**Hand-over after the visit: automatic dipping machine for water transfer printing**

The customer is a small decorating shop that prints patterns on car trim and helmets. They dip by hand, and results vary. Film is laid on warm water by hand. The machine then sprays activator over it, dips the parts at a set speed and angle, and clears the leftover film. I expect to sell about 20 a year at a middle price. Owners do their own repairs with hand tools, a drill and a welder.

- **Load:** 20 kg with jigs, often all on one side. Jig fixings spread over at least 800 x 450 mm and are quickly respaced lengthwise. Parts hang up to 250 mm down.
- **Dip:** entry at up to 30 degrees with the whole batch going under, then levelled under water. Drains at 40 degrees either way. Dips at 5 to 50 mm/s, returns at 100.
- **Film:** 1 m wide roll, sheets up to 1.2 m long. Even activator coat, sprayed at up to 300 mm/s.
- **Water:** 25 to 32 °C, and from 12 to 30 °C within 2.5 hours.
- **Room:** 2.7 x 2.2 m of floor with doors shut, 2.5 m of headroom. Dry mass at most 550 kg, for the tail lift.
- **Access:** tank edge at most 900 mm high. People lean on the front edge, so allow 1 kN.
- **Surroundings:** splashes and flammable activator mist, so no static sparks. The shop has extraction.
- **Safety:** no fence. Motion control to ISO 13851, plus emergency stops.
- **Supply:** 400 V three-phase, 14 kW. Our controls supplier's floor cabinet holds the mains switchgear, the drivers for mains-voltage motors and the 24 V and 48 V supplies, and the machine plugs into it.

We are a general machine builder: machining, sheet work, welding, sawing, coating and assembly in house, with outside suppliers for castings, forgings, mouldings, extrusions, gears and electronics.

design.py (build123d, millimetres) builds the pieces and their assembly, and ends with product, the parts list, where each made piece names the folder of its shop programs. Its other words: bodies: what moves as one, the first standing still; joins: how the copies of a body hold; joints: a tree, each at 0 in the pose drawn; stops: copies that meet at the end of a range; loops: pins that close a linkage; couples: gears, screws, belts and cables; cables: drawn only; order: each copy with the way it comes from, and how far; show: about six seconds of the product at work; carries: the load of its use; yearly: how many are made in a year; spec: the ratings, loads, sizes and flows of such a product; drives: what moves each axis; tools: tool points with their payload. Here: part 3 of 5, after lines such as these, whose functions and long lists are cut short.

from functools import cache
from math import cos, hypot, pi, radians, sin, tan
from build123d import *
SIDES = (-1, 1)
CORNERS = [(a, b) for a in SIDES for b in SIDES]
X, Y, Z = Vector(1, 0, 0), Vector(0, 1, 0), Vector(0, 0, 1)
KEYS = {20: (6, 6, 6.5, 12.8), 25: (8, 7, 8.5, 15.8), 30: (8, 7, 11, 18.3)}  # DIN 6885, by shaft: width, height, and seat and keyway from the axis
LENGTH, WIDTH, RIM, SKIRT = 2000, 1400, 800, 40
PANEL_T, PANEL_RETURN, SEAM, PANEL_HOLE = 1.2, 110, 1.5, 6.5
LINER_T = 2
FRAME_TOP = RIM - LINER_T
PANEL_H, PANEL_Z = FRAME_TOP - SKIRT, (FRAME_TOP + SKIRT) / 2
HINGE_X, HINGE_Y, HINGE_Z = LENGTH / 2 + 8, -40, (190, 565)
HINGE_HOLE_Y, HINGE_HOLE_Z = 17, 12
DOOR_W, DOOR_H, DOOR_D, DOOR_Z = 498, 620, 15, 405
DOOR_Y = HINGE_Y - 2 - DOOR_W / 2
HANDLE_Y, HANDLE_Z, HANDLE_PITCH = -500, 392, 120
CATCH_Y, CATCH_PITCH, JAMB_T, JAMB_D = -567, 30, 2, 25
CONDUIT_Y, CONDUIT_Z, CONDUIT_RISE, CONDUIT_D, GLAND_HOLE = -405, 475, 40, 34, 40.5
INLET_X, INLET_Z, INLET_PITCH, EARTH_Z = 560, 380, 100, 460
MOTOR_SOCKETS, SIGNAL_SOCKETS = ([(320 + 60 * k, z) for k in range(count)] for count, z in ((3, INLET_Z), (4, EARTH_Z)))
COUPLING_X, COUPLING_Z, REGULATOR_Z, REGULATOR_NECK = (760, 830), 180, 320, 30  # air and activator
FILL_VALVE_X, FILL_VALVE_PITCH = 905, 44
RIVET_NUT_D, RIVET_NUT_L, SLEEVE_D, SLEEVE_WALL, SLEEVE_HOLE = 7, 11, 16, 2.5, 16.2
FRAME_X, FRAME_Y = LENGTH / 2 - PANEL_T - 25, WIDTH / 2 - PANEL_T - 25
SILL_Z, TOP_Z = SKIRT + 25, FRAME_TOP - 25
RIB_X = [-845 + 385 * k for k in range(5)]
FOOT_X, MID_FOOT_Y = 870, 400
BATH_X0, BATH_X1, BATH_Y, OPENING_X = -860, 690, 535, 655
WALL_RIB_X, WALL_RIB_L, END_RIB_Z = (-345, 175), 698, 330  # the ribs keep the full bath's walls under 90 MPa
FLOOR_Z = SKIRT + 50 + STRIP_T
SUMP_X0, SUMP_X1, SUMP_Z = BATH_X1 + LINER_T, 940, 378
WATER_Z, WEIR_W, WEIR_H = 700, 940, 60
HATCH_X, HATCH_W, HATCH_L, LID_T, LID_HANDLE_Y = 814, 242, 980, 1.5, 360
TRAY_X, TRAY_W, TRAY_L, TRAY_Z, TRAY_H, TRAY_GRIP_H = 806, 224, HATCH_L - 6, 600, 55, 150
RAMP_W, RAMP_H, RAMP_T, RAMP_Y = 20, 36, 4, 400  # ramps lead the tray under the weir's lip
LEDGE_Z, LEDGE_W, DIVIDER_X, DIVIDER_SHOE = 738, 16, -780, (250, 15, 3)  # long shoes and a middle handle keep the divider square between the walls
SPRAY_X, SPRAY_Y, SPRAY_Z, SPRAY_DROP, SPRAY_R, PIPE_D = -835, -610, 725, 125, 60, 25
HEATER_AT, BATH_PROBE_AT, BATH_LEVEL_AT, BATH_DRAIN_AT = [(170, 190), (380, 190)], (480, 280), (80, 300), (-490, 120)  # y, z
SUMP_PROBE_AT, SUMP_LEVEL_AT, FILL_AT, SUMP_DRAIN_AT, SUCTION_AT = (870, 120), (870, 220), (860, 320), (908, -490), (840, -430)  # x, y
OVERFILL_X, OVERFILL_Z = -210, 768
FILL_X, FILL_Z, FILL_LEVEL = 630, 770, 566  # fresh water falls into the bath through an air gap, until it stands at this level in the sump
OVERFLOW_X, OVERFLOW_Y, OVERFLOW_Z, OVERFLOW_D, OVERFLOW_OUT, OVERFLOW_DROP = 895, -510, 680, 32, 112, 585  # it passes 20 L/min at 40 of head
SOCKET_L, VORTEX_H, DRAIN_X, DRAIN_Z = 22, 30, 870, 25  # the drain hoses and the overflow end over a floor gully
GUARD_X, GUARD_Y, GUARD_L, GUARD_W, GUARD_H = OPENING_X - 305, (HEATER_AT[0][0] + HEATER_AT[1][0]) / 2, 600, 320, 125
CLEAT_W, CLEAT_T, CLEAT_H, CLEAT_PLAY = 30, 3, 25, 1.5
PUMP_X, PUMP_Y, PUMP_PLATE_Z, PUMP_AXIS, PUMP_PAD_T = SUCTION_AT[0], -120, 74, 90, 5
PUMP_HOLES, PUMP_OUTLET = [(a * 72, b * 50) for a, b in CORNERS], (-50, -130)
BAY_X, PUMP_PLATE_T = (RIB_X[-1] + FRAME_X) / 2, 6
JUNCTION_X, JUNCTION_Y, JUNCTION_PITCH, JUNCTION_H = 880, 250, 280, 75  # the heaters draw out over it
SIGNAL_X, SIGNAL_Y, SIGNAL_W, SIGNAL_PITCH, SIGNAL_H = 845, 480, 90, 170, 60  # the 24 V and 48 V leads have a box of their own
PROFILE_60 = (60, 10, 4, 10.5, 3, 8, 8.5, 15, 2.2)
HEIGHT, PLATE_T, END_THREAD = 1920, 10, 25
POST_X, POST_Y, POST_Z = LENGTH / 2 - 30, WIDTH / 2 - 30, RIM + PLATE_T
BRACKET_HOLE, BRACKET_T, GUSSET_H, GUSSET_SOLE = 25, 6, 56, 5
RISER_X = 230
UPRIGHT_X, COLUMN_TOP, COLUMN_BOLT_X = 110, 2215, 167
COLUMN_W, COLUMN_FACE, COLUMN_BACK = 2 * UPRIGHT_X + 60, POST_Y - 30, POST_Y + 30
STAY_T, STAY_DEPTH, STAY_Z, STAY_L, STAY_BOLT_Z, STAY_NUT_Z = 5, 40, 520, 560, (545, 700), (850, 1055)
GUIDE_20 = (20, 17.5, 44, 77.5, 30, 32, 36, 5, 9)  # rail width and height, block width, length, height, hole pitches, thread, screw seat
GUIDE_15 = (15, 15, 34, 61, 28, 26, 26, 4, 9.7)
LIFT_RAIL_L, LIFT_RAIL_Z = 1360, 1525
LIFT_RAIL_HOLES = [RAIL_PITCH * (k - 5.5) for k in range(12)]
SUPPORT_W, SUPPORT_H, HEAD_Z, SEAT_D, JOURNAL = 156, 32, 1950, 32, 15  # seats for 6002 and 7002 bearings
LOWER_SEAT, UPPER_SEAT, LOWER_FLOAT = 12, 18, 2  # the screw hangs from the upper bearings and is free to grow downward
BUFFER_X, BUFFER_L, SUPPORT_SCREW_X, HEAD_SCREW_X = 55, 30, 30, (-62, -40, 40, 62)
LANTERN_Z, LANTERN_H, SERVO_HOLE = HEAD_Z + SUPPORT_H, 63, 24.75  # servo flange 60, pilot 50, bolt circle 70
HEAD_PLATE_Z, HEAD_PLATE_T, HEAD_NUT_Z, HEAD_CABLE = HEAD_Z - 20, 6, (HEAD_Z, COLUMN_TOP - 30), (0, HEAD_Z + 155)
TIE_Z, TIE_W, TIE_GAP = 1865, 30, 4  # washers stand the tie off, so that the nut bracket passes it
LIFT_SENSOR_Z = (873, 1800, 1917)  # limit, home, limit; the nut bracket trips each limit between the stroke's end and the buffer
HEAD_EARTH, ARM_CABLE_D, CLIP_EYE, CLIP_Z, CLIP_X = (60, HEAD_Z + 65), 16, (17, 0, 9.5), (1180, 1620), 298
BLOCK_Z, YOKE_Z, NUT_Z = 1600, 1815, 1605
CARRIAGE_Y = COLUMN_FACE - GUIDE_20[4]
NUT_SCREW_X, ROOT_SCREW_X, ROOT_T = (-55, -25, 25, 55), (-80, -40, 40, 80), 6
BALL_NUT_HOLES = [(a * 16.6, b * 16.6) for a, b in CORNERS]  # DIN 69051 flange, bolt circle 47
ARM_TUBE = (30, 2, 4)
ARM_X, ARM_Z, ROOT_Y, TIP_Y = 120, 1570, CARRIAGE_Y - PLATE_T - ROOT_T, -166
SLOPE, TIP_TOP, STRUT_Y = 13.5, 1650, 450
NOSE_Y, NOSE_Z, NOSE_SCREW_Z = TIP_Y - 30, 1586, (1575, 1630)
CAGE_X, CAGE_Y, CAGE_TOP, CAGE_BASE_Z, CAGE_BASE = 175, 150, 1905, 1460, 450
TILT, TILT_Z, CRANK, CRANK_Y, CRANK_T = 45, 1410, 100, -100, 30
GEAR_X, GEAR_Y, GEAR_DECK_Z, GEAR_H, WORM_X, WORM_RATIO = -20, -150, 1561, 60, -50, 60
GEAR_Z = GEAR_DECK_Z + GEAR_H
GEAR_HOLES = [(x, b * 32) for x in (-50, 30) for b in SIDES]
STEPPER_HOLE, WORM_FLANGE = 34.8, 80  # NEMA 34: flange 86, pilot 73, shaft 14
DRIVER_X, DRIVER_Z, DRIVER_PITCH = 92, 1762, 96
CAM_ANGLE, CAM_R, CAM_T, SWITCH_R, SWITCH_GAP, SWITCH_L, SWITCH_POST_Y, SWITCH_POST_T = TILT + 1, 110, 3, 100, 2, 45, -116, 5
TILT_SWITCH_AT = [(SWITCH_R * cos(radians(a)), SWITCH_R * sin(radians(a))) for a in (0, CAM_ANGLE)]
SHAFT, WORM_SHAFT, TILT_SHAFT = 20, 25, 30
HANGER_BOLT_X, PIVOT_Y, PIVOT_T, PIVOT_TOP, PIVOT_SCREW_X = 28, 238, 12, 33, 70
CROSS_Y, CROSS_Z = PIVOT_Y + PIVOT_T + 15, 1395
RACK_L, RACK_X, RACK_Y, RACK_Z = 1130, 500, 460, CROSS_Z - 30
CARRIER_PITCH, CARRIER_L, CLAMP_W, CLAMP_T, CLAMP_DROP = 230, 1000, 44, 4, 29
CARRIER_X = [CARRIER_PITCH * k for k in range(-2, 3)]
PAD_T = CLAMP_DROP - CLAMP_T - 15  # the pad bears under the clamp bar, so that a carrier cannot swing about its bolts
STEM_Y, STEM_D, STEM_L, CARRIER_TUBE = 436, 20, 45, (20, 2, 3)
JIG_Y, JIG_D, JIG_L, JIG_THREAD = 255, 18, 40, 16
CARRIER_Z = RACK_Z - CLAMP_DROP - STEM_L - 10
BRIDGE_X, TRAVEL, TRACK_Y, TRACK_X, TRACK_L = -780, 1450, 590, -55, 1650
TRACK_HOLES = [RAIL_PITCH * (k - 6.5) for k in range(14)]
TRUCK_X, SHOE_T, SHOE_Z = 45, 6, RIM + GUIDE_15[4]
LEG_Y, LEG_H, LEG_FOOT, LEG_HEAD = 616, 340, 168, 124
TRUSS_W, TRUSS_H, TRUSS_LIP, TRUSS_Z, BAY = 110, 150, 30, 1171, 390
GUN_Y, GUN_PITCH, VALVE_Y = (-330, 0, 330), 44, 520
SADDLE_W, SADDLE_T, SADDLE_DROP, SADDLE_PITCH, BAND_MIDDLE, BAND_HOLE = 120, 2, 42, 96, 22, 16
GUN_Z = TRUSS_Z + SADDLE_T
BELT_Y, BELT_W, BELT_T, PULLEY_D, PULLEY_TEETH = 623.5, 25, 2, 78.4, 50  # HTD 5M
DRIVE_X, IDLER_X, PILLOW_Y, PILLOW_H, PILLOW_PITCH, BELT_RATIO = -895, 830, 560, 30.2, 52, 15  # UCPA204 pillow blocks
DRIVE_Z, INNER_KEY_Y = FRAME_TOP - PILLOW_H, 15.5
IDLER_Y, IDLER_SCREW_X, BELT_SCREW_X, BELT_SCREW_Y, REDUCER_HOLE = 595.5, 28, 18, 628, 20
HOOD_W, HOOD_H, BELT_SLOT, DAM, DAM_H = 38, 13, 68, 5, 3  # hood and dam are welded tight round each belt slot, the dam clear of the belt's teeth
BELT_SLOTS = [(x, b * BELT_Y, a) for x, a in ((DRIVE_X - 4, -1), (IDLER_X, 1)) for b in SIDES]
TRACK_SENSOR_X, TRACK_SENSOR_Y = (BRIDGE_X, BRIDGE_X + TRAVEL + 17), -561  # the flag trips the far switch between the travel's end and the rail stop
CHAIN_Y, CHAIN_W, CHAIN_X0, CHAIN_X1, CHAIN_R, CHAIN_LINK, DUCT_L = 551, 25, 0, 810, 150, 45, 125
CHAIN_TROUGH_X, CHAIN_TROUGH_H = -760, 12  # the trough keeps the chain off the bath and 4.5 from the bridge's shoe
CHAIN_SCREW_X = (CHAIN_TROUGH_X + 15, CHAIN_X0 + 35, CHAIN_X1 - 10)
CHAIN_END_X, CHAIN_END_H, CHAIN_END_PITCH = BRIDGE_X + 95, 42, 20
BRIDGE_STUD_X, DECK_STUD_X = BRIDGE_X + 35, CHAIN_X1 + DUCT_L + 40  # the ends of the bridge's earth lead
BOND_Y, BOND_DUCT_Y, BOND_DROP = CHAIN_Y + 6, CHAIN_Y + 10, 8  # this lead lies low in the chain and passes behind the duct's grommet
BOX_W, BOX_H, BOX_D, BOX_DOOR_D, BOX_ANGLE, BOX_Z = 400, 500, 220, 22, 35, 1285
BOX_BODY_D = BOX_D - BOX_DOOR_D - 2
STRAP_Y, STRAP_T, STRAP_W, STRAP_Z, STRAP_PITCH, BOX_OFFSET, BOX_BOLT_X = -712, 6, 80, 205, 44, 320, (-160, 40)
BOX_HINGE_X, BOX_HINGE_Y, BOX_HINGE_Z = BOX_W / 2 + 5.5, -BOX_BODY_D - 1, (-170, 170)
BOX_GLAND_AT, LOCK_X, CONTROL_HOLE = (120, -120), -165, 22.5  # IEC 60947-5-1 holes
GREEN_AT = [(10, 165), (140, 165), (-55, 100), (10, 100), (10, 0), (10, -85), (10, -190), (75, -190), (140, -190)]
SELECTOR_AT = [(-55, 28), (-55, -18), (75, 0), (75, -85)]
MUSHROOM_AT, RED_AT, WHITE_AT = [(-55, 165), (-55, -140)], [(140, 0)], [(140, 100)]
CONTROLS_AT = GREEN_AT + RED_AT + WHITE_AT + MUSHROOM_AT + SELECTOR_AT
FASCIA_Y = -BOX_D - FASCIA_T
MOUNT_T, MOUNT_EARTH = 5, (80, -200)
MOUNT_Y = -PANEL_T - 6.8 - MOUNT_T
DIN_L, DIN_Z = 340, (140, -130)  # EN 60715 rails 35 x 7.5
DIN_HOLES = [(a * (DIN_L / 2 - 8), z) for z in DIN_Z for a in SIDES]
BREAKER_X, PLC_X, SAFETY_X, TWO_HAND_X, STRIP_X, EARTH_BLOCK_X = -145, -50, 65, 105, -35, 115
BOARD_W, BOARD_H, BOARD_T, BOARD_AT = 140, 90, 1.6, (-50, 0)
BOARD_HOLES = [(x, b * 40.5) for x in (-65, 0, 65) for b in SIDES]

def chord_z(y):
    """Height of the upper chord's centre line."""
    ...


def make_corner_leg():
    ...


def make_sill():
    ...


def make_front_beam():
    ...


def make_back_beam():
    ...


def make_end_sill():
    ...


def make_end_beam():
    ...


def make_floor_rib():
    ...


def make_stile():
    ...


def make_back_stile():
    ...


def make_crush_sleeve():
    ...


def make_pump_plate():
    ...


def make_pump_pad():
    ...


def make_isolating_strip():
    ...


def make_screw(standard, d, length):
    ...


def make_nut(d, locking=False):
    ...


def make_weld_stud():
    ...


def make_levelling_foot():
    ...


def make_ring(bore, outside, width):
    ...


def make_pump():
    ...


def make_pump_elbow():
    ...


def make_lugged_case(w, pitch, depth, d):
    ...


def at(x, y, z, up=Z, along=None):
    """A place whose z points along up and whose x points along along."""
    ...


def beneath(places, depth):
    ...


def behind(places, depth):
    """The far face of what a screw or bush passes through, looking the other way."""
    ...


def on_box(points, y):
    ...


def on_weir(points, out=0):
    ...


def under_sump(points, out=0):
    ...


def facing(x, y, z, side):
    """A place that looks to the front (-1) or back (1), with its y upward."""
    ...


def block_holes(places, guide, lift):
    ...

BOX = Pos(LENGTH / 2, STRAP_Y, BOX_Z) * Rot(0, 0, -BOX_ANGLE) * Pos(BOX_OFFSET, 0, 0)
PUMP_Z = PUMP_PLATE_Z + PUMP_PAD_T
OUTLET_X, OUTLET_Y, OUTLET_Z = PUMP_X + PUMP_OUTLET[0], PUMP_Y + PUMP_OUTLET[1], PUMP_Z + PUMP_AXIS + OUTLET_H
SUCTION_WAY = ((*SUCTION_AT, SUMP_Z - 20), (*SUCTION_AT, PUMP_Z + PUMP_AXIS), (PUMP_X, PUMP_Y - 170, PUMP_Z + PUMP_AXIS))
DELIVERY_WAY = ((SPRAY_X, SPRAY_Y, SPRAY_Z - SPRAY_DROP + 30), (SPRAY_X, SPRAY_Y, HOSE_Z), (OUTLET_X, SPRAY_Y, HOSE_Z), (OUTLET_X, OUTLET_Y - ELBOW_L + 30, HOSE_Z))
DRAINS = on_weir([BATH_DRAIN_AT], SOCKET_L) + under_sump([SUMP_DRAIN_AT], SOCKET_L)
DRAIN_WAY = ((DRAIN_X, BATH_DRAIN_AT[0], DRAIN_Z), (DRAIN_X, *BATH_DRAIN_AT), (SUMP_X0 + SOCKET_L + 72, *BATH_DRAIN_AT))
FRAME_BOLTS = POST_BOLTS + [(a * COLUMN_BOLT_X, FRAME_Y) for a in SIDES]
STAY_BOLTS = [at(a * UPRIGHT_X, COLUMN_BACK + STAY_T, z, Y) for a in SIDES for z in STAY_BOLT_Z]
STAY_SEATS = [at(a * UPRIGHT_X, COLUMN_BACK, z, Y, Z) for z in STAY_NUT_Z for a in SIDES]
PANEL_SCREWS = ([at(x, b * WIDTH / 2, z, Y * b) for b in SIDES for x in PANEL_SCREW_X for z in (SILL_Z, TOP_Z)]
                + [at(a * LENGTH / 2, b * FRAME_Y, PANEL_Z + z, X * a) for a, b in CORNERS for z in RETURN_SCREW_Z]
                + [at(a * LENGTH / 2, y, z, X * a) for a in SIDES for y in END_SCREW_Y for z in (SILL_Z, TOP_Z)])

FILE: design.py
NOSE_SCREWS = [at(a * ARM_X, NOSE_Y - 2, z, -Y) for a in SIDES for z in NOSE_SCREW_Z]
FEET = [(a * FOOT_X, b * FRAME_Y) for a, b in CORNERS] + [(RIB_X[2], b * MID_FOOT_Y) for b in SIDES]
RAIL_Z = HEIGHT - 22.5
BRACKETS = ([at(a * (POST_X - 30), b * POST_Y, HEIGHT - 45, -Z, X * -a) for a, b in CORNERS]
            + [at(a * POST_X, b * (POST_Y - 30), HEIGHT - 45, -Z, Y * -b) for a, b in CORNERS]
            + [at(a * COLUMN_W / 2, POST_Y, HEIGHT - 45, -Z, X * a) for a in SIDES])
BRACKET_SEATS = [p * Pos(BRACKET_HOLE, 0, 0) * Rot(0, 0, 180) for p in BRACKETS] + [p * at(0, 0, BRACKET_HOLE, X, -Z) for p in BRACKETS]
GUSSETS = [at(a * POST_X, b * (POST_Y - 30), POST_Z, Z, Y * -b) for a, b in CORNERS]
GUSSET_SEATS = [p * at(0, 0, GUSSET_H - 16, X, Z) for p in GUSSETS]
HEAD_SEATS = [at(a * UPRIGHT_X, COLUMN_BACK, z, Y, Z) for z in (TIE_Z, *HEAD_NUT_Z) for a in SIDES]
TIE_SEATS = HEAD_SEATS[:2]
STRAP_SEATS = [at(LENGTH / 2, -POST_Y, BOX_Z + a * STRAP_Z + b * STRAP_PITCH / 2, X, Z) for a, b in CORNERS]
LIFT_RAILS = [at(a * UPRIGHT_X, COLUMN_FACE, LIFT_RAIL_Z, -Y, Z) for a in SIDES]
LIFT_BLOCKS = [at(a * UPRIGHT_X, COLUMN_FACE, z, -Y, Z) for z in (BLOCK_Z, YOKE_Z) for a in SIDES]
TRACKS = [at(TRACK_X, b * TRACK_Y, RIM, Z, X) for b in SIDES]
TRUCKS = [at(BRIDGE_X + a * TRUCK_X, b * TRACK_Y, RIM, Z, X) for b, a in CORNERS]
LIFT_SENSORS = [at(UPRIGHT_X - 30, POST_Y, z, -X, Z) for z in LIFT_SENSOR_Z]
TRACK_SENSORS = [Pos(x, TRACK_SENSOR_Y, RIM) for x in TRACK_SENSOR_X]
TILT_SWITCH_SEATS = [at(GEAR_X + x, SWITCH_POST_Y, GEAR_Z + z, Y) for x, z in TILT_SWITCH_AT]
LOWER_BEARING = [Pos(0, POST_Y, POST_Z + SUPPORT_H - LOWER_SEAT)]
UPPER_BEARINGS = [Pos(0, POST_Y, LANTERN_Z - depth) for depth in (UPPER_SEAT, UPPER_SEAT / 2)]
LIFT_MOTOR = at(0, POST_Y, LANTERN_Z + LANTERN_H, Z, Y)
TILT_MOTOR = Pos(GEAR_X + WORM_X, GEAR_Y, GEAR_Z + WORM_FLANGE)
TRAVERSE_MOTOR = at(DRIVE_X, 0, DRIVE_Z - 100, -Z, Y)
UPPER_CRANK, LOWER_CRANK = facing(GEAR_X, CRANK_Y + CRANK_T, GEAR_Z, -1), facing(0, CRANK_Y + CRANK_T, TILT_Z, -1)
LINK_PINS = [at(x + CRANK, CRANK_Y + CRANK_T, z, Y) for x, z in ((GEAR_X, GEAR_Z), (0, TILT_Z))]
HANGERS = [facing(0, b * CAGE_BASE / 2, TILT_Z, b) for b in SIDES]
HANGER_BOLTS = [p * Pos(a * HANGER_BOLT_X, CAGE_BASE_Z - TILT_Z, PLATE_T) for p in HANGERS for a in SIDES]
PIVOTS = [facing(0, b * PIVOT_Y, TILT_Z, b) for b in SIDES]
PIVOT_SEATS = [at(a * PIVOT_SCREW_X, b * (CROSS_Y - 15), CROSS_Z, Y * -b, X * a) for b, a in CORNERS]
CROSS_SEATS = [at(a * RACK_X, b * CROSS_Y, RACK_Z + 15, Z, Y * b) for a, b in CORNERS]
CLAMP_SEATS = [at(x, b * (RACK_Y + 15), RACK_Z, Y * b, X) for x in CARRIER_X for b in SIDES]
RACK_CORNERS = [at(a * RACK_X, b * (RACK_Y + 15), RACK_Z, Y * b) for a, b in CORNERS]
STEM_SEATS, JIG_SEATS = ([at(x, b * y, CARRIER_Z - 10, -Z) for x in CARRIER_X for b in SIDES] for y in (STEM_Y, JIG_Y))
SADDLES = [at(BRIDGE_X + TRUSS_W / 2 + SADDLE_T, y, GUN_Z, -Z, -Y) for y in GUN_Y]
SADDLE_SCREWS = [p * at(a * SADDLE_PITCH / 2, 0, BAND_MIDDLE + SADDLE_T, -Y) for p in SADDLES for a in SIDES]
PULLEYS = [facing(DRIVE_X, b * BELT_Y, DRIVE_Z, b) for b in SIDES]
IDLERS = [facing(IDLER_X, b * BELT_Y, DRIVE_Z, b) for b in SIDES]
PILLOWS = [facing(DRIVE_X, b * PILLOW_Y, DRIVE_Z, b) for b in SIDES]
PILLOW_SCREWS = [Pos(DRIVE_X + a * PILLOW_PITCH / 2, b * PILLOW_Y, RIM) for a, b in CORNERS]
CHAIN_END = at(CHAIN_END_X, CHAIN_Y, RIM + 2 * CHAIN_R + CHAIN_END_H, -Z, X)
CROSS_SHAFT = facing(DRIVE_X, 0, DRIVE_Z, -1)
DRIVER = facing(DRIVER_X, 15 - CAGE_Y, DRIVER_Z, -1)
HINGES = [Pos(HINGE_X, HINGE_Y, z) for z in HINGE_Z]
DOOR_HANDLE = at(LENGTH / 2, HANDLE_Y, HANDLE_Z, X, Z)
LID_HANDLES = [Pos(HATCH_X, b * LID_HANDLE_Y, RIM + LID_T) for b in SIDES]
DIVIDER_Z = LEDGE_Z + 3 + DIVIDER_SHOE[2] + PANEL_T
DIVIDER_HANDLE = at(DIVIDER_X, 0, DIVIDER_Z, Z, Y)
SIGNAL_BOX = at(SIGNAL_X, SIGNAL_Y, PUMP_PLATE_Z, Z, Y)
JAMB_X = LENGTH / 2 - PANEL_T - JAMB_T
BOX_BOLTS = [BOX * at(x, STRAP_T, b * STRAP_Z, Y) for x in BOX_BOLT_X for b in SIDES]
BOX_HINGES = [BOX * Pos(BOX_HINGE_X, BOX_HINGE_Y, z) for z in BOX_HINGE_Z]
LOCK = on_box([(LOCK_X, 0)], -BOX_D)
GLAND, PLUG = BOX * at(*BOX_GLAND_AT, -BOX_H / 2, -Z), at(LENGTH / 2, CONDUIT_Y, CONDUIT_Z, X, -Y) * Rot(0, 0, -CONDUIT_RISE)
COUPLINGS = [at(x, WIDTH / 2, COUPLING_Z, Y) for x in COUPLING_X]
REGULATORS = [facing(x, WIDTH / 2 - PANEL_T, REGULATOR_Z, 1) for x in COUPLING_X]
SOCKETS = [facing(x, WIDTH / 2, z, 1) for x, z in MOTOR_SOCKETS + SIGNAL_SOCKETS]
SPACERS = on_box([(BOARD_AT[0] + x, BOARD_AT[1] + y) for x, y in BOARD_HOLES], MOUNT_Y)
# Earth points: base, back panel, service door, control box and its door; liner; front, left and right panel; column and mounting plate
EARTH_POINTS = [Pos(BAY_X, 70, PUMP_PLATE_Z), at(INLET_X, WIDTH / 2 - PANEL_T, EARTH_Z, -Y, X), at(LENGTH / 2 - PANEL_T, HINGE_Y - 70, DOOR_Z, -X, -Z),
                BOX * Pos(30, -165, PANEL_T - BOX_H / 2), BOX * at(170, PANEL_T - BOX_D, -140, Y, Z)]
LINER_STUD = at(SUMP_X0, 0, 220, X, -Z)
PANEL_STUDS = [at(760, PANEL_T - WIDTH / 2, 200, Y, -Z), at(PANEL_T - LENGTH / 2, 560, 200, X, -Z), at(LENGTH / 2 - PANEL_T, 90, 220, -X, -Z)]
EARTH_SCREWS = [at(HEAD_EARTH[0], COLUMN_BACK + HEAD_PLATE_T, HEAD_EARTH[1], Y, X), BOX * at(MOUNT_EARTH[0], MOUNT_Y, MOUNT_EARTH[1], -Y, X)]
BOND_STUDS = [Pos(BRIDGE_STUD_X, VALVE_Y, TRUSS_Z), at(DECK_STUD_X, BOND_Y, RIM, Z, -X), at(30, CRANK_Y, TILT_Z, -Y, Z)]  # earth points of the spray bridge, the deck and the rack
CLIP_SEATS = [at(COLUMN_W / 2, POST_Y, z, X, Y) for z in CLIP_Z] + [at(CLIP_X, POST_Y, HEIGHT - 45, -Z, X)]
CLIP_STUDS = [at(ARM_X + 15, STRUT_Y, 1745, X, Z), at(CAGE_X - 15, CAGE_Y, 1660, -X, Z)]
# Each door's leads twist in a slack loop between two clips
LOOM_STUDS = [BOX * at(BOX_W / 2 - PANEL_T, -140, 75, -X, -Y), BOX * at(160, PANEL_T - BOX_D, -42, Y, X),
              at(FRAME_X, 20, SILL_Z + 25, Z, -X), at(LENGTH / 2 - PANEL_T, HINGE_Y - 45, 335, -X, Y)]
BUTTON_HEAD = ((15, 9), (12, 10), (12, 8), (11, 8), (11, 13), (0, 14))
MUSHROOM_HEAD = ((15, 9), (9, 9), (9, 20), (20, 20), (20, 28), (13, 33), (0, 34))

PLACES = {
    "Corner leg": [at(a * FRAME_X, b * FRAME_Y, PANEL_Z, X * a, Z) for a, b in CORNERS],
    "Sill": [at(0, b * FRAME_Y, SILL_Z, Z, X * -b) for b in SIDES],
    "Front beam": [Pos(0, -FRAME_Y, TOP_Z)],
    "Back beam": [Pos(0, FRAME_Y, TOP_Z)],
    "End sill": [at(a * FRAME_X, 0, SILL_Z, Z, Y * a) for a in SIDES],
    "End beam": [at(a * FRAME_X, 0, TOP_Z, Z, Y * a) for a in SIDES],
    "Floor rib": [at(x, 0, SILL_Z, Z, Y) for x in RIB_X],
    "Stile": [at(0, -FRAME_Y, PANEL_Z, X, Z)],
    "Back stile": [at(a * UPRIGHT_X, FRAME_Y, PANEL_Z, X, Z) for a in SIDES],
    "Crush sleeve": [at(x, y, TOP_Z, X, Z) for x, y in FRAME_BOLTS] + [at(a * UPRIGHT_X, FRAME_Y, z, Z, Y) for a in SIDES for z in STAY_BOLT_Z],
    "Rivet nut": behind(PANEL_SCREWS, PANEL_T) + behind(NOSE_SCREWS, 2),
    "Pump plate": [Pos(BAY_X, 0, PUMP_PLATE_Z)],
    "Weld nut": [at(x, y, SKIRT, -Z) for x, y in FEET],
    "Levelling foot": [Pos(x, y, 0) for x, y in FEET],
    "Isolating strip": [Pos(x - 10, 0, SKIRT + 50) for x in RIB_X],
    "Pump pad": [Pos(PUMP_X, PUMP_Y, PUMP_PLATE_Z)],
    "Pump": [Pos(PUMP_X, PUMP_Y, PUMP_Z)],
    "Pump screw": [Pos(PUMP_X + x, PUMP_Y + y, PUMP_Z + 6) for x, y in PUMP_HOLES],
    "Pump elbow": [Pos(OUTLET_X, OUTLET_Y, OUTLET_Z)],
    "Terminal box": [Pos(JUNCTION_X, JUNCTION_Y, PUMP_PLATE_Z)],
    "Terminal box screw": [Pos(JUNCTION_X, JUNCTION_Y + b * JUNCTION_PITCH / 2, PUMP_PLATE_Z + 3) for b in SIDES] + [SIGNAL_BOX * Pos(0, b * SIGNAL_PITCH / 2, 3) for b in SIDES],
    "Signal box": [SIGNAL_BOX],
    "Earth stud": EARTH_POINTS[:1] + EARTH_POINTS[2:] + PANEL_STUDS,
    "Earth bolt": behind(EARTH_POINTS[1:2], PANEL_T),
    "Contact washer": EARTH_POINTS[1:2],
    "Weld stud": [LINER_STUD] + CLIP_STUDS + BOND_STUDS,
    "Loom stud": LOOM_STUDS,
    "Earth lug": beneath(EARTH_POINTS + [LINER_STUD] + PANEL_STUDS + BOND_STUDS, -1),
    "Stud nut": beneath(EARTH_POINTS + [LINER_STUD] + CLIP_STUDS + LOOM_STUDS + PANEL_STUDS + BOND_STUDS, -2),
    "Earth tag": EARTH_SCREWS,
    "Earth screw": beneath(EARTH_SCREWS, -1),
    "Bath trough": [Pos(BATH_X0, 0, FLOOR_Z)],
    "Bath end": [at(BATH_X0 - LINER_T, 0, FLOOR_Z, X, Y)],
    "Weir": [at(BATH_X1, 0, FLOOR_Z, X, Y)],
    "Sump trough": [Pos(SUMP_X0, 0, SUMP_Z)],
    "Sump end": [at(SUMP_X1, 0, SUMP_Z, X, Y)],
    "Deck": [Pos(0, 0, RIM)],
    "Rail bed": beneath(TRACKS, LINER_T + 3),
    "Divider ledge": [Pos((BATH_X0 + BATH_X1) / 2, b * (BATH_Y - LEDGE_W / 2), LEDGE_Z) for b in SIDES],
    "Tray ledge": [at(x, 0, TRAY_Z - 2, Z, Y) for x in (SUMP_X0 + 15, SUMP_X1 - 15)],
    "Tray ramp": [facing(SUMP_X1, b * RAMP_Y, TRAY_Z, 1) for b in SIDES] + [at(SUMP_X1 - 26, b * (TRAY_L / 2 + RAMP_W + 2), TRAY_Z, X * -b, Y * -b) for b in SIDES],
    "Guard cleat": [at(GUARD_X + a * (GUARD_L / 2 + CLEAT_T + CLEAT_PLAY), GUARD_Y + b * (GUARD_W / 2 + CLEAT_T + CLEAT_PLAY), FLOOR_Z + LINER_T,
                       Z, X * -a if a == b else Y * -b) for a, b in CORNERS],
    "Weir lip": [at(SUMP_X0 + 6, 0, WATER_Z - 3, Z, Y)],
    "Wall rib": [at(x, b * (BATH_Y + LINER_T + 15), FRAME_TOP - WALL_RIB_L / 2, Y * b, Z) for x in WALL_RIB_X for b in SIDES],
    "End rib": [at(BATH_X0 - LINER_T - 15, 0, END_RIB_Z, Z, Y)],
    "Vortex cover": [at(*SUCTION_AT, SUMP_Z + LINER_T + VORTEX_H, -Z, X)],
    "Pulley hood": [at(x, y, RIM + HOOD_H, -Z, X * a) for x, y, a in BELT_SLOTS],
    "Slot dam": [at(x - a * (BELT_SLOT + DAM) / 2, y, RIM + DAM_H / 2, Z, Y) for x, y, a in BELT_SLOTS],
    "Hose duct": [Pos(CHAIN_X1 + DUCT_L / 2, CHAIN_Y, RIM + 15)],
    "Spray bar": [Pos(SPRAY_X, SPRAY_Y, SPRAY_Z)],
    "Suction stub": [at(*SUCTION_AT, SUMP_Z, X, -Z)],
    "Overflow pipe": [Pos(OVERFLOW_X, OVERFLOW_Y, OVERFLOW_Z)],
    "Heater socket": on_weir(HEATER_AT),
    "Drain socket": on_weir([BATH_DRAIN_AT]) + under_sump([SUMP_DRAIN_AT]),
    "Probe socket": on_weir([BATH_PROBE_AT, BATH_LEVEL_AT]) + under_sump([SUMP_PROBE_AT, SUMP_LEVEL_AT, FILL_AT])
        + [at(OVERFILL_X, BATH_Y + LINER_T, OVERFILL_Z, Y), at(FILL_X, BATH_Y + LINER_T, FILL_Z, Y)],
    "Heater": on_weir(HEATER_AT, SOCKET_L),
    "Temperature probe": on_weir([BATH_PROBE_AT], SOCKET_L) + under_sump([SUMP_PROBE_AT], SOCKET_L),
    "Level switch": on_weir([BATH_LEVEL_AT], SOCKET_L) + under_sump([SUMP_LEVEL_AT], SOCKET_L),
    "Overfill switch": [at(OVERFILL_X, BATH_Y + LINER_T + SOCKET_L, OVERFILL_Z, Y)],
    "Fill switch": under_sump([FILL_AT], SOCKET_L),
    "Fill elbow": [at(FILL_X, BATH_Y + LINER_T + SOCKET_L, FILL_Z, Y, -Z)],
    "Fill valve": [facing(FILL_VALVE_X, WIDTH / 2 - PANEL_T, COUPLING_Z, 1)],
    "Fill valve screw": [at(FILL_VALVE_X, WIDTH / 2, COUPLING_Z + b * FILL_VALVE_PITCH / 2, Y) for b in SIDES],
    "Drain valve": DRAINS,
    "Drain ball": DRAINS,
    "Suction hose": [Pos(*SUCTION_WAY[0])],
    "Delivery hose": [Pos(*DELIVERY_WAY[0])],
    "Bath drain hose": [Pos(*DRAIN_WAY[0])],
    "Sump drain hose": [Pos(*SUMP_DRAIN_AT, DRAIN_Z)],
    "Hose clip": beneath([at(*SUCTION_WAY[0]), at(*SUCTION_WAY[-1], Y, X), at(*DELIVERY_WAY[-1], Y, X), at(*DELIVERY_WAY[0])], 14) + behind(DRAINS, -86),
    "Filter tray": [Pos(TRAY_X, 0, TRAY_Z)],
    "Filter sponge": [Pos(TRAY_X, 0, TRAY_Z + PANEL_T)],
    "Sump lid": [Pos(HATCH_X, 0, RIM)],
    "Lid cleat": [Pos(HATCH_X, b * (HATCH_L / 2 - 8), RIM - 2) for b in SIDES],
    "Bow handle": [DOOR_HANDLE, *LID_HANDLES, DIVIDER_HANDLE],
    "Handle screw": behind([p * Pos(a * HANDLE_PITCH / 2, 0, 0) for p in beneath([DOOR_HANDLE], PANEL_T) + beneath(LID_HANDLES, LID_T) + beneath([DIVIDER_HANDLE], PANEL_T)
                            for a in SIDES], 0),
    "Heater guard": [at(GUARD_X, GUARD_Y, FLOOR_Z + LINER_T + GUARD_H, -Z, X)],
    "Film divider": [at(DIVIDER_X, 0, DIVIDER_Z, -Z, X)],
    "Divider shoe": [Pos(DIVIDER_X + 90, b * (BATH_Y - 1.5 - DIVIDER_SHOE[1] / 2), LEDGE_Z + 3 + DIVIDER_SHOE[2] / 2) for b in SIDES],
    "Front panel": [Pos(0, -WIDTH / 2, PANEL_Z)],
    "Back panel": [at(0, WIDTH / 2, PANEL_Z, Z, -X)],
    "Left panel": [at(-LENGTH / 2, 0, PANEL_Z, -X, -Y)],
    "Right panel": [at(LENGTH / 2, 0, PANEL_Z, X, Y)],
    "Door jamb": [at(LENGTH / 2 - PANEL_T, y, PANEL_Z, -X, Z) for y in (CATCH_Y, HINGE_Y + HINGE_HOLE_Y)],
    "Panel screw": PANEL_SCREWS,
    "Service door": [at(LENGTH / 2, DOOR_Y, DOOR_Z, -X, -Y)],
    "Strike plate": [at(LENGTH / 2 - DOOR_D, DOOR_Y - DOOR_W / 2 + PANEL_T, HANDLE_Z, X, -Z)],
    "Edge trim": [at(LENGTH / 2 - DOOR_D, DOOR_Y + DOOR_W / 2 - PANEL_T, 255, -X, Z)],
    "Frame leaf": HINGES,
    "Door leaf": HINGES,
    "Hinge screw": [at(LENGTH / 2 - PANEL_T, HINGE_Y - HINGE_HOLE_Y, z + b * HINGE_HOLE_Z, -X) for b in SIDES for z in HINGE_Z],
    "Jamb screw": [at(JAMB_X, HINGE_Y + HINGE_HOLE_Y, z + b * HINGE_HOLE_Z, -X) for b in SIDES for z in HINGE_Z],
    "Door catch": [at(JAMB_X, CATCH_Y, HANDLE_Z, X, Y)],
    "Catch screw": [at(LENGTH / 2, CATCH_Y, HANDLE_Z + b * CATCH_PITCH / 2, X) for b in SIDES],
    "Supply connector": [facing(INLET_X, WIDTH / 2, INLET_Z, 1)],
    "Connector screw": [at(INLET_X + a * INLET_PITCH / 2, WIDTH / 2 - PANEL_T, INLET_Z, -Y) for a in SIDES],
    "Motor socket": SOCKETS[:len(MOTOR_SOCKETS)],
    "Signal socket": SOCKETS[len(MOTOR_SOCKETS):],
    "Bulkhead coupling": COUPLINGS,
    "Bulkhead nut": behind(COUPLINGS + SOCKETS, PANEL_T),
    "Air regulator": REGULATORS[:1],
    "Activator regulator": REGULATORS[1:],
    "Regulator nut": beneath(REGULATORS, -PANEL_T),
    "Gland": [GLAND],
    "Conduit plug": [PLUG],
    "Grommet": [Pos(RISER_X + a * 20, FRAME_Y, RIM) for a in SIDES],
    "Switch grommet": [Pos(x + 45, TRACK_SENSOR_Y, RIM) for x in TRACK_SENSOR_X],
    "Duct grommet": [at(CHAIN_X1 + DUCT_L / 2, CHAIN_Y, FRAME_TOP, -Z)],
    "Cable clip": CLIP_SEATS + beneath(CLIP_STUDS + LOOM_STUDS, -1),
    "Clip nut": [p * Rot(0, 0, turn) for p, turn in zip(CLIP_SEATS, (90, 90, 180))],
    "Clip screw": beneath(CLIP_SEATS, -1),
    "Gland nut": behind([GLAND, PLUG], PANEL_T),
    "Post": [at(a * POST_X, b * POST_Y, (POST_Z + HEIGHT) / 2, X, Z) for a, b in CORNERS],
    "Post foot": [at(a * POST_X, b * POST_Y, RIM, Z, X * -a if a == b else Y * -b) for a, b in CORNERS],
    "Post screw": [at(x, y, RIM, -Z) for x, y in [(a * POST_X, b * POST_Y) for a, b in CORNERS] + [(a * UPRIGHT_X, POST_Y) for a in SIDES]],
    "Foot gusset": GUSSETS,
    "Gusset nut": GUSSET_SEATS,
    "Gusset screw": beneath(GUSSET_SEATS, -BRACKET_T),
    "Gusset bolt": [Pos(x, y, POST_Z + GUSSET_SOLE) for x, y in FRAME_BOLTS if abs(x) == FRAME_X],
    "Frame bolt": [Pos(x, y, POST_Z) for x, y in FRAME_BOLTS if abs(x) != FRAME_X],
    "Frame nut": [at(x, y, TOP_Z - 25, -Z) for x, y in FRAME_BOLTS],
    "Front rail": [Pos(0, -POST_Y, RAIL_Z)],
    "End rail": [at(a * POST_X, 0, RAIL_Z, Z, Y) for a in SIDES],
    "Back rail": [Pos(a * (POST_X + UPRIGHT_X) / 2, POST_Y, RAIL_Z) for a in SIDES],
    "Corner bracket": BRACKETS,
    "Bracket nut": BRACKET_SEATS,
    "Bracket screw": beneath(BRACKET_SEATS, -BRACKET_T),
    "Column foot": [Pos(0, POST_Y, RIM)],
    "Upright": [at(a * UPRIGHT_X, POST_Y, (POST_Z + COLUMN_TOP) / 2, X, Z) for a in SIDES],
    "Column stay": [at(a * UPRIGHT_X, COLUMN_BACK, STAY_Z, Y, Z) for a in SIDES],
    "Stay shim": [facing(0, COLUMN_BACK, STAY_Z, 1)],
    "Stay bolt": STAY_BOLTS,
    "Stay nut": behind(STAY_BOLTS, STAY_T + PANEL_T + 50),
    "Stay slot nut": STAY_SEATS,
    "Stay screw": beneath(STAY_SEATS, -STAY_T),
    "Nut strip": beneath(LIFT_RAILS, PROFILE_60[2] + 3),
    "Lift rail": LIFT_RAILS,
    "Lift block": LIFT_BLOCKS,
    "Lift rail screw": [p * Pos(x, 0, GUIDE_20[8]) for p in LIFT_RAILS for x in LIFT_RAIL_HOLES],
    "Lower support": [Pos(0, POST_Y, POST_Z)],
    "Support screw": [Pos(a * SUPPORT_SCREW_X, POST_Y, POST_Z + SUPPORT_H) for a in SIDES],
    "Upper support": [Pos(0, POST_Y, HEAD_Z)],
    "Lift buffer": [at(a * BUFFER_X, POST_Y, z, way) for z, way in ((POST_Z + SUPPORT_H, Z), (HEAD_Z, -Z)) for a in SIDES],
    "Ball screw": LOWER_BEARING,
    "Ball nut": [Pos(0, POST_Y, NUT_Z - 20)],
    "Lower inner ring": LOWER_BEARING,
    "Lower outer ring": LOWER_BEARING,
    "Flinger": beneath(LOWER_BEARING, -9),
    "Wave washer": beneath(LOWER_BEARING, LOWER_FLOAT),
    "Upper inner ring": UPPER_BEARINGS,

    "Upper outer ring": UPPER_BEARINGS,
    "Bearing lock nut": [Pos(0, POST_Y, LANTERN_Z)],
    "Shaft coupling": beneath([LIFT_MOTOR], 50),
    "Motor lantern": [Pos(0, POST_Y, LANTERN_Z)],
    "Lift motor": [LIFT_MOTOR],
    "Lift rotor": [LIFT_MOTOR],
    "Lift motor screw": [LIFT_MOTOR * Pos(a * SERVO_HOLE, b * SERVO_HOLE, 8) for a, b in CORNERS],
    "Head plate": [facing(0, COLUMN_BACK, HEAD_PLATE_Z, -1)],
    "Column tie": [facing(0, COLUMN_BACK + TIE_GAP + HEAD_PLATE_T / 2, TIE_Z, 1)],
    "Tie washer": TIE_SEATS,
    "Head nut": HEAD_SEATS,
    "Head screw": beneath(beneath(TIE_SEATS, -TIE_GAP) + HEAD_SEATS[2:] + [at(x, COLUMN_BACK, HEAD_Z + SUPPORT_H / 2, Y) for x in HEAD_SCREW_X], -HEAD_PLATE_T),
    "Head cover": [at(0, POST_Y, COLUMN_TOP + 2, -Z, X)],
    "Cover screw": [Pos(a * UPRIGHT_X, POST_Y, COLUMN_TOP + 2) for a in SIDES],
    "Proximity switch": LIFT_SENSORS + TRACK_SENSORS,
    "Tilt switch": beneath(TILT_SWITCH_SEATS, SWITCH_POST_Y - CRANK_Y + CAM_T + SWITCH_GAP),
    "Tilt switch nut": TILT_SWITCH_SEATS + behind(TILT_SWITCH_SEATS, SWITCH_POST_T),
    "Switch screw": beneath(LIFT_SENSORS + TRACK_SENSORS, -8),
    "Switch nut": LIFT_SENSORS,
    "Deck nut": behind(TRACK_SENSORS + [Pos(x, CHAIN_Y, RIM) for x in CHAIN_SCREW_X], LINER_T),
    "Carriage plate": [facing(0, CARRIAGE_Y, BLOCK_Z, -1)],
    "Carriage yoke": [facing(0, CARRIAGE_Y, YOKE_Z, -1)],
    "Carriage screw": block_holes(LIFT_BLOCKS, GUIDE_20, PLATE_T),
    "Nut bracket": [at(0, POST_Y, NUT_Z + 20, -Z, -X)],
    "Nut bracket screw": [at(x, CARRIAGE_Y - PLATE_T, NUT_Z, -Y) for x in NUT_SCREW_X],
    "Flange screw": [at(x, POST_Y + y, NUT_Z - 30, -Z) for x, y in BALL_NUT_HOLES],
    "Root plate": [facing(0, ROOT_Y + ROOT_T, z, -1) for z in (ARM_Z, YOKE_Z)],
    "Root screw": [at(x, ROOT_Y, z, -Y) for x in ROOT_SCREW_X for z in (ARM_Z, YOKE_Z)],
    "Lower chord": [at(a * ARM_X, (ROOT_Y + TIP_Y) / 2, ARM_Z, Z, Y) for a in SIDES],
    "Upper chord": [at(a * ARM_X, (ROOT_Y + TIP_Y) / 2, chord_z((ROOT_Y + TIP_Y) / 2), Z, Y) * Rot(0, -SLOPE, 0) for a in SIDES],
    "Arm strut": [at(a * ARM_X, STRUT_Y, ARM_Z + 15, Y, Z) for a in SIDES],
    "Tip strut": [at(a * ARM_X, TIP_Y - 15, ARM_Z - 15, -Y, Z) for a in SIDES],
    "Cage post": [at(a * CAGE_X, b * CAGE_Y, (CAGE_TOP + CAGE_BASE_Z + 15) / 2, X, Z) for a, b in CORNERS],
    "Cage bar": [Pos(0, b * CAGE_Y, z) for z in (ARM_Z - 30, CAGE_TOP - 15) for b in SIDES],
    "Cage tie": [at(a * CAGE_X, 0, CAGE_TOP - 15, Z, Y) for a in SIDES],
    "Cage sill": [at(a * CAGE_X, 0, CAGE_BASE_Z, Z, Y) for a in SIDES],
    "Hanger beam": [at(0, b * (CAGE_BASE / 2 - 15), CAGE_BASE_Z, Z, X * -b) for b in SIDES],
    "Beam sleeve": [at(a * HANGER_BOLT_X, b * (CAGE_BASE / 2 - 15), CAGE_BASE_Z, Z, Y * b) for a, b in CORNERS],
    "Gear plate": [Pos(0, GEAR_Y, GEAR_DECK_Z)],
    "Switch post": [facing(GEAR_X, SWITCH_POST_Y, GEAR_Z, -1)],
    "Driver plate": [DRIVER],
    "Nose cover": [facing(0, NOSE_Y, NOSE_Z, -1)],
    "Nose screw": NOSE_SCREWS,
    "Worm case": [Pos(GEAR_X, GEAR_Y, GEAR_Z)],
    "Worm wheel": [facing(GEAR_X, GEAR_Y, GEAR_Z, -1)],
    "Worm": [TILT_MOTOR],
    "Tilt motor": [TILT_MOTOR],
    "Tilt rotor": [TILT_MOTOR],
    "Tilt motor screw": [TILT_MOTOR * Pos(a * STEPPER_HOLE, b * STEPPER_HOLE, 10) for a, b in CORNERS],
    "Worm case screw": [at(GEAR_X + x, GEAR_Y + y, GEAR_DECK_Z - 6, -Z) for x, y in GEAR_HOLES],
    "Tilt driver": [DRIVER],
    "Driver screw": [DRIVER * Pos(0, b * DRIVER_PITCH / 2, 3) for b in SIDES],
    "Crank": [UPPER_CRANK],
    "Rack crank": [LOWER_CRANK],
    "Switch cam": [facing(GEAR_X, CRANK_Y, GEAR_Z, -1)],
    "Crank set screw": [p * at(0, sum(KEYS[d][1:3]) + 10, CRANK_T / 2, Y) for p, d in ((UPPER_CRANK, WORM_SHAFT), (LOWER_CRANK, TILT_SHAFT))],
    "Tilt link": [at(GEAR_X / 2 + CRANK, CRANK_Y + CRANK_T + 1.9, (GEAR_Z + TILT_Z) / 2, Y, Vector(GEAR_X, 0, GEAR_Z - TILT_Z))],
    "Link bush": beneath(LINK_PINS, -1.9),
    "Link pin": LINK_PINS,
    "Tilt shaft": [facing(0, 0, TILT_Z, -1)],
    "Key": [facing(DRIVE_X, b * INNER_KEY_Y, DRIVE_Z, b) for b in SIDES] + PULLEYS,
    "Crank key": [LOWER_CRANK * Pos(0, 0, CRANK_T / 2)],
    "End key": PIVOTS,
    "Hanger": HANGERS,
    "Tilt bush": beneath(HANGERS, -PLATE_T),
    "Hanger bolt": HANGER_BOLTS,
    "Hanger nut": behind(HANGER_BOLTS, PLATE_T + ARM_TUBE[0]),
    "Pivot plate": PIVOTS,
    "Pivot nut": PIVOT_SEATS,
    "Pivot screw": beneath(PIVOT_SEATS, -PIVOT_T),
    "Pivot set screw": [p * at(0, sum(KEYS[TILT_SHAFT][1:3]) + 10, PIVOT_T / 2, Y) for p in PIVOTS],
    "Cross bar": [Pos(0, b * CROSS_Y, CROSS_Z) for b in SIDES],
    "Side bar": [at(a * RACK_X, 0, RACK_Z, Z, Y) for a in SIDES],
    "Clamp bar": [Pos(0, b * RACK_Y, RACK_Z) for b in SIDES],
    "Cross bar nut": CROSS_SEATS,
    "Cross bar washer": beneath(CROSS_SEATS, -30),
    "Cross bar screw": beneath(CROSS_SEATS, -33),
    "Corner screw": beneath(RACK_CORNERS, -4),
    "Corner washer": RACK_CORNERS,
    "Clamp": [at(x, b * (RACK_Y + 15), RACK_Z, Z, X * -b) for x in CARRIER_X for b in SIDES],
    "Clamp pad": [at(x, b * STEM_Y, RACK_Z - 15 - PAD_T, Z, X * b) for x in CARRIER_X for b in SIDES],
    "Slot bolt": CLAMP_SEATS,
    "Star knob": beneath(CLAMP_SEATS, -CLAMP_T),
    "Stem": [Pos(x, b * STEM_Y, CARRIER_Z + 10) for x in CARRIER_X for b in SIDES],
    "Carrier bar": [at(x, 0, CARRIER_Z, Z, Y) for x in CARRIER_X],
    "Stem screw": beneath(STEM_SEATS, -3),
    "Stem washer": STEM_SEATS,
    "Pad washer": behind(STEM_SEATS, 20 + STEM_L + CLAMP_T + PAD_T),
    "Stem nut": behind(STEM_SEATS, 20 + STEM_L + CLAMP_T + PAD_T + 1.6),
    "Jig washer": JIG_SEATS,
    "Jig nut": [Pos(x, b * JIG_Y, CARRIER_Z + 10) for x in CARRIER_X for b in SIDES],
    "Jig screw": beneath(JIG_SEATS, -3),
    "Bridge rail": TRACKS,
    "Bridge block": TRUCKS[2:],
    "Floating block": TRUCKS[:2],
    "Bridge rail screw": [p * Pos(x, 0, GUIDE_15[8]) for p in TRACKS for x in TRACK_HOLES],
    "Rail stop": [Pos(x, b * TRACK_Y, RIM) for x in (BRIDGE_X - 87, BRIDGE_X + TRAVEL + 87) for b in SIDES],
    "Bridge shoe": [at(BRIDGE_X, b * TRACK_Y, SHOE_Z, Z, X * b) for b in SIDES],
    "Shoe screw": block_holes(TRUCKS, GUIDE_15, SHOE_T),
    "Bridge leg": [facing(BRIDGE_X, b * LEG_Y, SHOE_Z + SHOE_T, -b) for b in SIDES],
    "Bridge truss": [at(BRIDGE_X, 0, TRUSS_Z, -Z, Y)],
    "Switch flag": [Pos(BRIDGE_X, TRACK_SENSOR_Y, RIM + 22.5)],
    "Chain anchor": [CHAIN_END],
    "Chain end": [CHAIN_END],
    "Chain end screw": behind([CHAIN_END * Pos(a * CHAIN_END_PITCH / 2, 0, 0) for a in SIDES], 4),
    "Gun saddle": SADDLES,
    "Saddle screw": SADDLE_SCREWS,
    "Saddle nut": behind(SADDLE_SCREWS, SADDLE_T + 2),
    "Spray gun": [at(BRIDGE_X, y, GUN_Z, Z, Y) for y in GUN_Y],
    "Spray valve": [at(BRIDGE_X, VALVE_Y, TRUSS_Z, Z, Y)],
    "Gun screw": [at(BRIDGE_X, y + b * GUN_PITCH / 2, z, -Z) for y, z in [(y, TRUSS_Z) for y in GUN_Y] + [(VALVE_Y, TRUSS_Z - 2)] for b in SIDES],
    "Half shaft": [facing(DRIVE_X, b * (BELT_Y + INNER_KEY_Y) / 2, DRIVE_Z, b) for b in SIDES],
    "Pillow block": PILLOWS,
    "Pillow ring": PILLOWS,
    "Ring set screw": [p * at(0, -16, 24, -Y) for p in PILLOWS],
    "Pillow screw": beneath(PILLOW_SCREWS, -2),
    "Pillow washer": PILLOW_SCREWS,
    "Bevel case": [CROSS_SHAFT],
    "Bevel output": [CROSS_SHAFT],
    "Bevel input": [TRAVERSE_MOTOR],
    "Bevel case screw": [Pos(DRIVE_X + a * REDUCER_HOLE, b * REDUCER_HOLE, RIM) for a, b in CORNERS],
    "Traverse motor": [TRAVERSE_MOTOR],
    "Traverse rotor": [TRAVERSE_MOTOR],
    "Traverse motor screw": [TRAVERSE_MOTOR * Pos(a * SERVO_HOLE, b * SERVO_HOLE, 8) for a, b in CORNERS],
    "Drive pulley": PULLEYS,
    "Pulley set screw": [p * at(0, -20, -21, -Y) for p in PULLEYS],
    "Idler pulley": IDLERS,
    "Idler axle": IDLERS,
    "Idler block": [Pos(IDLER_X, b * IDLER_Y, FRAME_TOP) for b in SIDES],
    "Idler screw": [Pos(IDLER_X + a * IDLER_SCREW_X, b * IDLER_Y, RIM) for a, b in CORNERS],
    "Belt": [facing((DRIVE_X + IDLER_X) / 2, b * BELT_Y, DRIVE_Z, b) for b in SIDES],
    "Belt clamp": [at(BRIDGE_X, b * BELT_Y, SHOE_Z, Z, X * b) for b in SIDES],
    "Belt clamp screw": [Pos(BRIDGE_X + a * BELT_SCREW_X, b * BELT_SCREW_Y, SHOE_Z + SHOE_T) for a, b in CORNERS],
    "Chain trough": [Pos(CHAIN_TROUGH_X, CHAIN_Y, RIM)],
    "Cable chain": [Pos(CHAIN_X0, CHAIN_Y, RIM + PANEL_T)],
    "Chain screw": [Pos(x, CHAIN_Y, RIM + PANEL_T + floor) for x, floor in zip(CHAIN_SCREW_X, (0, 3, 3))],
    "Box strap": [Pos(LENGTH / 2, STRAP_Y, BOX_Z + b * STRAP_Z) for b in SIDES],
    "Strap nut": STRAP_SEATS,
    "Strap screw": beneath(STRAP_SEATS, -STRAP_T),
    "Box body": [BOX],
    "Box top": [BOX * Pos(0, 0, BOX_H / 2 - PANEL_T)],
    "Box floor": [BOX * Pos(0, 0, -BOX_H / 2)],
    "Lock keeper": on_box([(8 + PANEL_T - BOX_W / 2, 0)], 28 - BOX_D),
    "Box door": [BOX * at(0, -BOX_D, 0, Y, X)],
    "Fascia": on_box([(0, 0)], -BOX_D),
    "Door seal": on_box([(0, 0)], -BOX_BODY_D),
    "Box hinge pin": BOX_HINGES,
    "Box hinge cap": BOX_HINGES,
    "Hinge clip": [p * at(0, 0, 30.2, Z, -X) for p in BOX_HINGES],
    "Box bolt": BOX_BOLTS,
    "Box nut": behind(BOX_BOLTS, STRAP_T + PANEL_T) + behind(BOX_BOLTS, STRAP_T - MOUNT_Y),
    "Lock body": LOCK,
    "Lock spindle": LOCK,
    "Lock cam": LOCK,
    "Cam screw": behind(LOCK, 31),
    "Green button": on_box(GREEN_AT, FASCIA_Y),
    "Red button": on_box(RED_AT, FASCIA_Y),
    "White button": on_box(WHITE_AT, FASCIA_Y),
    "Stop button": on_box(MUSHROOM_AT, FASCIA_Y),
    "Selector": on_box(SELECTOR_AT, FASCIA_Y),
    "Control nut": behind(on_box(CONTROLS_AT, -BOX_D) + LOCK, PANEL_T),
    "Mounting plate": on_box([(0, 0)], MOUNT_Y),
    "DIN rail": on_box([(0, z) for z in DIN_Z], MOUNT_Y),
    "Mounting screw": on_box(DIN_HOLES, MOUNT_Y - 1),
    "PLC": on_box([(PLC_X, DIN_Z[0])], MOUNT_Y),
    "Safety relay": on_box([(SAFETY_X, DIN_Z[0])], MOUNT_Y),
    "Two-hand relay": on_box([(TWO_HAND_X, DIN_Z[0])], MOUNT_Y),
    "Control breaker": on_box([(BREAKER_X, DIN_Z[0])], MOUNT_Y),
    "Terminal strip": on_box([(STRIP_X, DIN_Z[1])], MOUNT_Y),
    "Earth terminal": on_box([(EARTH_BLOCK_X, DIN_Z[1])], MOUNT_Y),
    "Output board": [p * Rot(0, 0, 180) for p in on_box([BOARD_AT], MOUNT_Y - 10)],
    "Board spacer": SPACERS,
    "Board screw": beneath(SPACERS, -10 - BOARD_T),
}

# Screws are A2-70 and go in with thread locker unless they have a lock nut; pipe threads are sealed with PTFE tape
FASTENERS = {
    "Pump screw": "ISO4762 M6x20",
    "Terminal box screw": "ISO7380 M5x8",
    "Earth bolt": "ISO7380 M6x12",
    "Stud nut": "ISO7040 M6",
    "Earth screw": "ISO4762 M5x8",
    "Fill valve screw": "ISO7380 M5x8",
    "Handle screw": "ISO7380 M6x12",
    "Panel screw": "ISO7380 M5x12",
    "Hinge screw": "ISO7380 M5x8",
    "Jamb screw": "ISO7380 M5x10",
    "Catch screw": "ISO7380 M5x10",
    "Connector screw": "ISO7380 M5x10",
    "Clip screw": "ISO4762 M6x10",
    "Post screw": "ISO10642 M10x30",
    "Gusset screw": "ISO4762 M8x16",
    "Gusset bolt": "ISO4762 M10x80",
    "Frame bolt": "ISO4762 M10x75",
    "Frame nut": "ISO7040 M10",
    "Bracket screw": "ISO4762 M8x16",
    "Stay bolt": "ISO4762 M10x70",
    "Stay nut": "ISO7040 M10",
    "Stay screw": "ISO4762 M8x16",
    "Lift rail screw": "ISO4762 M5x20",
    "Support screw": "ISO4762 M6x40",
    "Lift motor screw": "ISO4762 M5x80",
    "Head screw": "ISO4762 M8x20",
    "Cover screw": "ISO7380 M10x20",
    "Switch screw": "ISO10642 M5x16",
    "Deck nut": "ISO4032 M5",
    "Carriage screw": "ISO10642 M5x16",
    "Nut bracket screw": "ISO10642 M6x20",
    "Flange screw": "ISO4762 M6x20",
    "Root screw": "ISO4762 M6x16",
    "Nose screw": "ISO7380 M5x12",
    "Tilt motor screw": "ISO4762 M6x20",
    "Worm case screw": "ISO4762 M8x20",
    "Driver screw": "ISO7380 M5x8",
    "Crank set screw": "ISO4026 M6x10",
    "Hanger bolt": "ISO10642 M8x55",
    "Hanger nut": "ISO7040 M8",
    "Pivot screw": "ISO10642 M6x20",
    "Pivot set screw": "ISO4026 M6x10",
    "Cross bar screw": "ISO4762 M6x40",
    "Corner screw": "ISO4762 M8x50",
    "Stem screw": "ISO4762 M6x100",
    "Stem nut": "ISO7040 M6",
    "Jig screw": "ISO7380 M6x40",
    "Bridge rail screw": "ISO4762 M4x20",
    "Shoe screw": "ISO4762 M4x12",
    "Chain end screw": "ISO7380 M5x12",
    "Saddle screw": "ISO4762 M5x12",
    "Saddle nut": "ISO7040 M5",
    "Gun screw": "ISO7380 M5x12",
    "Ring set screw": "ISO4026 M6x6",
    "Pillow screw": "ISO7380 M10x16",
    "Bevel case screw": "ISO7380 M5x12",
    "Traverse motor screw": "ISO4762 M5x16",
    "Pulley set screw": "ISO4026 M6x10",
    "Idler screw": "ISO7380 M6x12",
    "Belt clamp screw": "ISO4762 M5x16",
    "Chain screw": "ISO7380 M5x12",
    "Strap screw": "ISO4762 M8x16",
    "Box bolt": "ISO4762 M8x30",
    "Box nut": "ISO4032 M8",
    "Cam screw": "ISO7380 M5x8",
    "Mounting screw": "ISO7380 M4x8",
    "Board screw": "ISO4762 M3x6",
}


def copies(name, piece):
    return [place * piece for place in PLACES[name]]


def fasteners(name):
    standard, size = FASTENERS[name].split(" M")
    sizes = [int(n) for n in size.split("x")]
    return copies(name, make_nut(*sizes, standard == "ISO7040") if len(sizes) == 1 else make_screw(standard, *sizes))


if __name__ == "__main__":
    assembly = Compound(children=[
        *copies("Corner leg", make_corner_leg()),  # Corner leg
        *copies("Sill", make_sill()),  # Sill
        *copies("Front beam", make_front_beam()),  # Front beam
        *copies("Back beam", make_back_beam()),  # Back beam
        *copies("End sill", make_end_sill()),  # End sill
        *copies("End beam", make_end_beam()),  # End beam
        *copies("Floor rib", make_floor_rib()),  # Floor rib
        *copies("Stile", make_stile()),  # Stile
        *copies("Back stile", make_back_stile()),  # Back stile
        *copies("Crush sleeve", make_crush_sleeve()),  # Crush sleeve
        *copies("Rivet nut", make_ring(5, RIVET_NUT_D, RIVET_NUT_L)),  # Rivet nut
        *copies("Pump plate", make_pump_plate()),  # Pump plate
        *copies("Weld nut", make_nut(20)),  # Weld nut
        *copies("Levelling foot", make_levelling_foot()),  # Levelling foot
        *copies("Isolating strip", make_isolating_strip()),  # Isolating strip
        *copies("Pump pad", make_pump_pad()),  # Pump pad
        *copies("Pump", make_pump()),  # Pump
        *fasteners("Pump screw"),  # Pump screw
        *copies("Pump elbow", make_pump_elbow()),  # Pump elbow
        *copies("Terminal box", make_lugged_case(110, JUNCTION_PITCH, JUNCTION_H, 5)),  # Terminal box
        *fasteners("Terminal box screw"),  # Terminal box screw
        *copies("Signal box", make_lugged_case(SIGNAL_W, SIGNAL_PITCH, SIGNAL_H, 5)),  # Signal box
        *copies("Earth stud", make_weld_stud()),  # Earth stud
        *fasteners("Earth bolt"),  # Earth bolt
        *copies("Contact washer", make_ring(6.4, 12, 1)),  # Contact washer
        *copies("Weld stud", make_weld_stud()),  # Weld stud
        *copies("Loom stud", make_weld_stud()),  # Loom stud
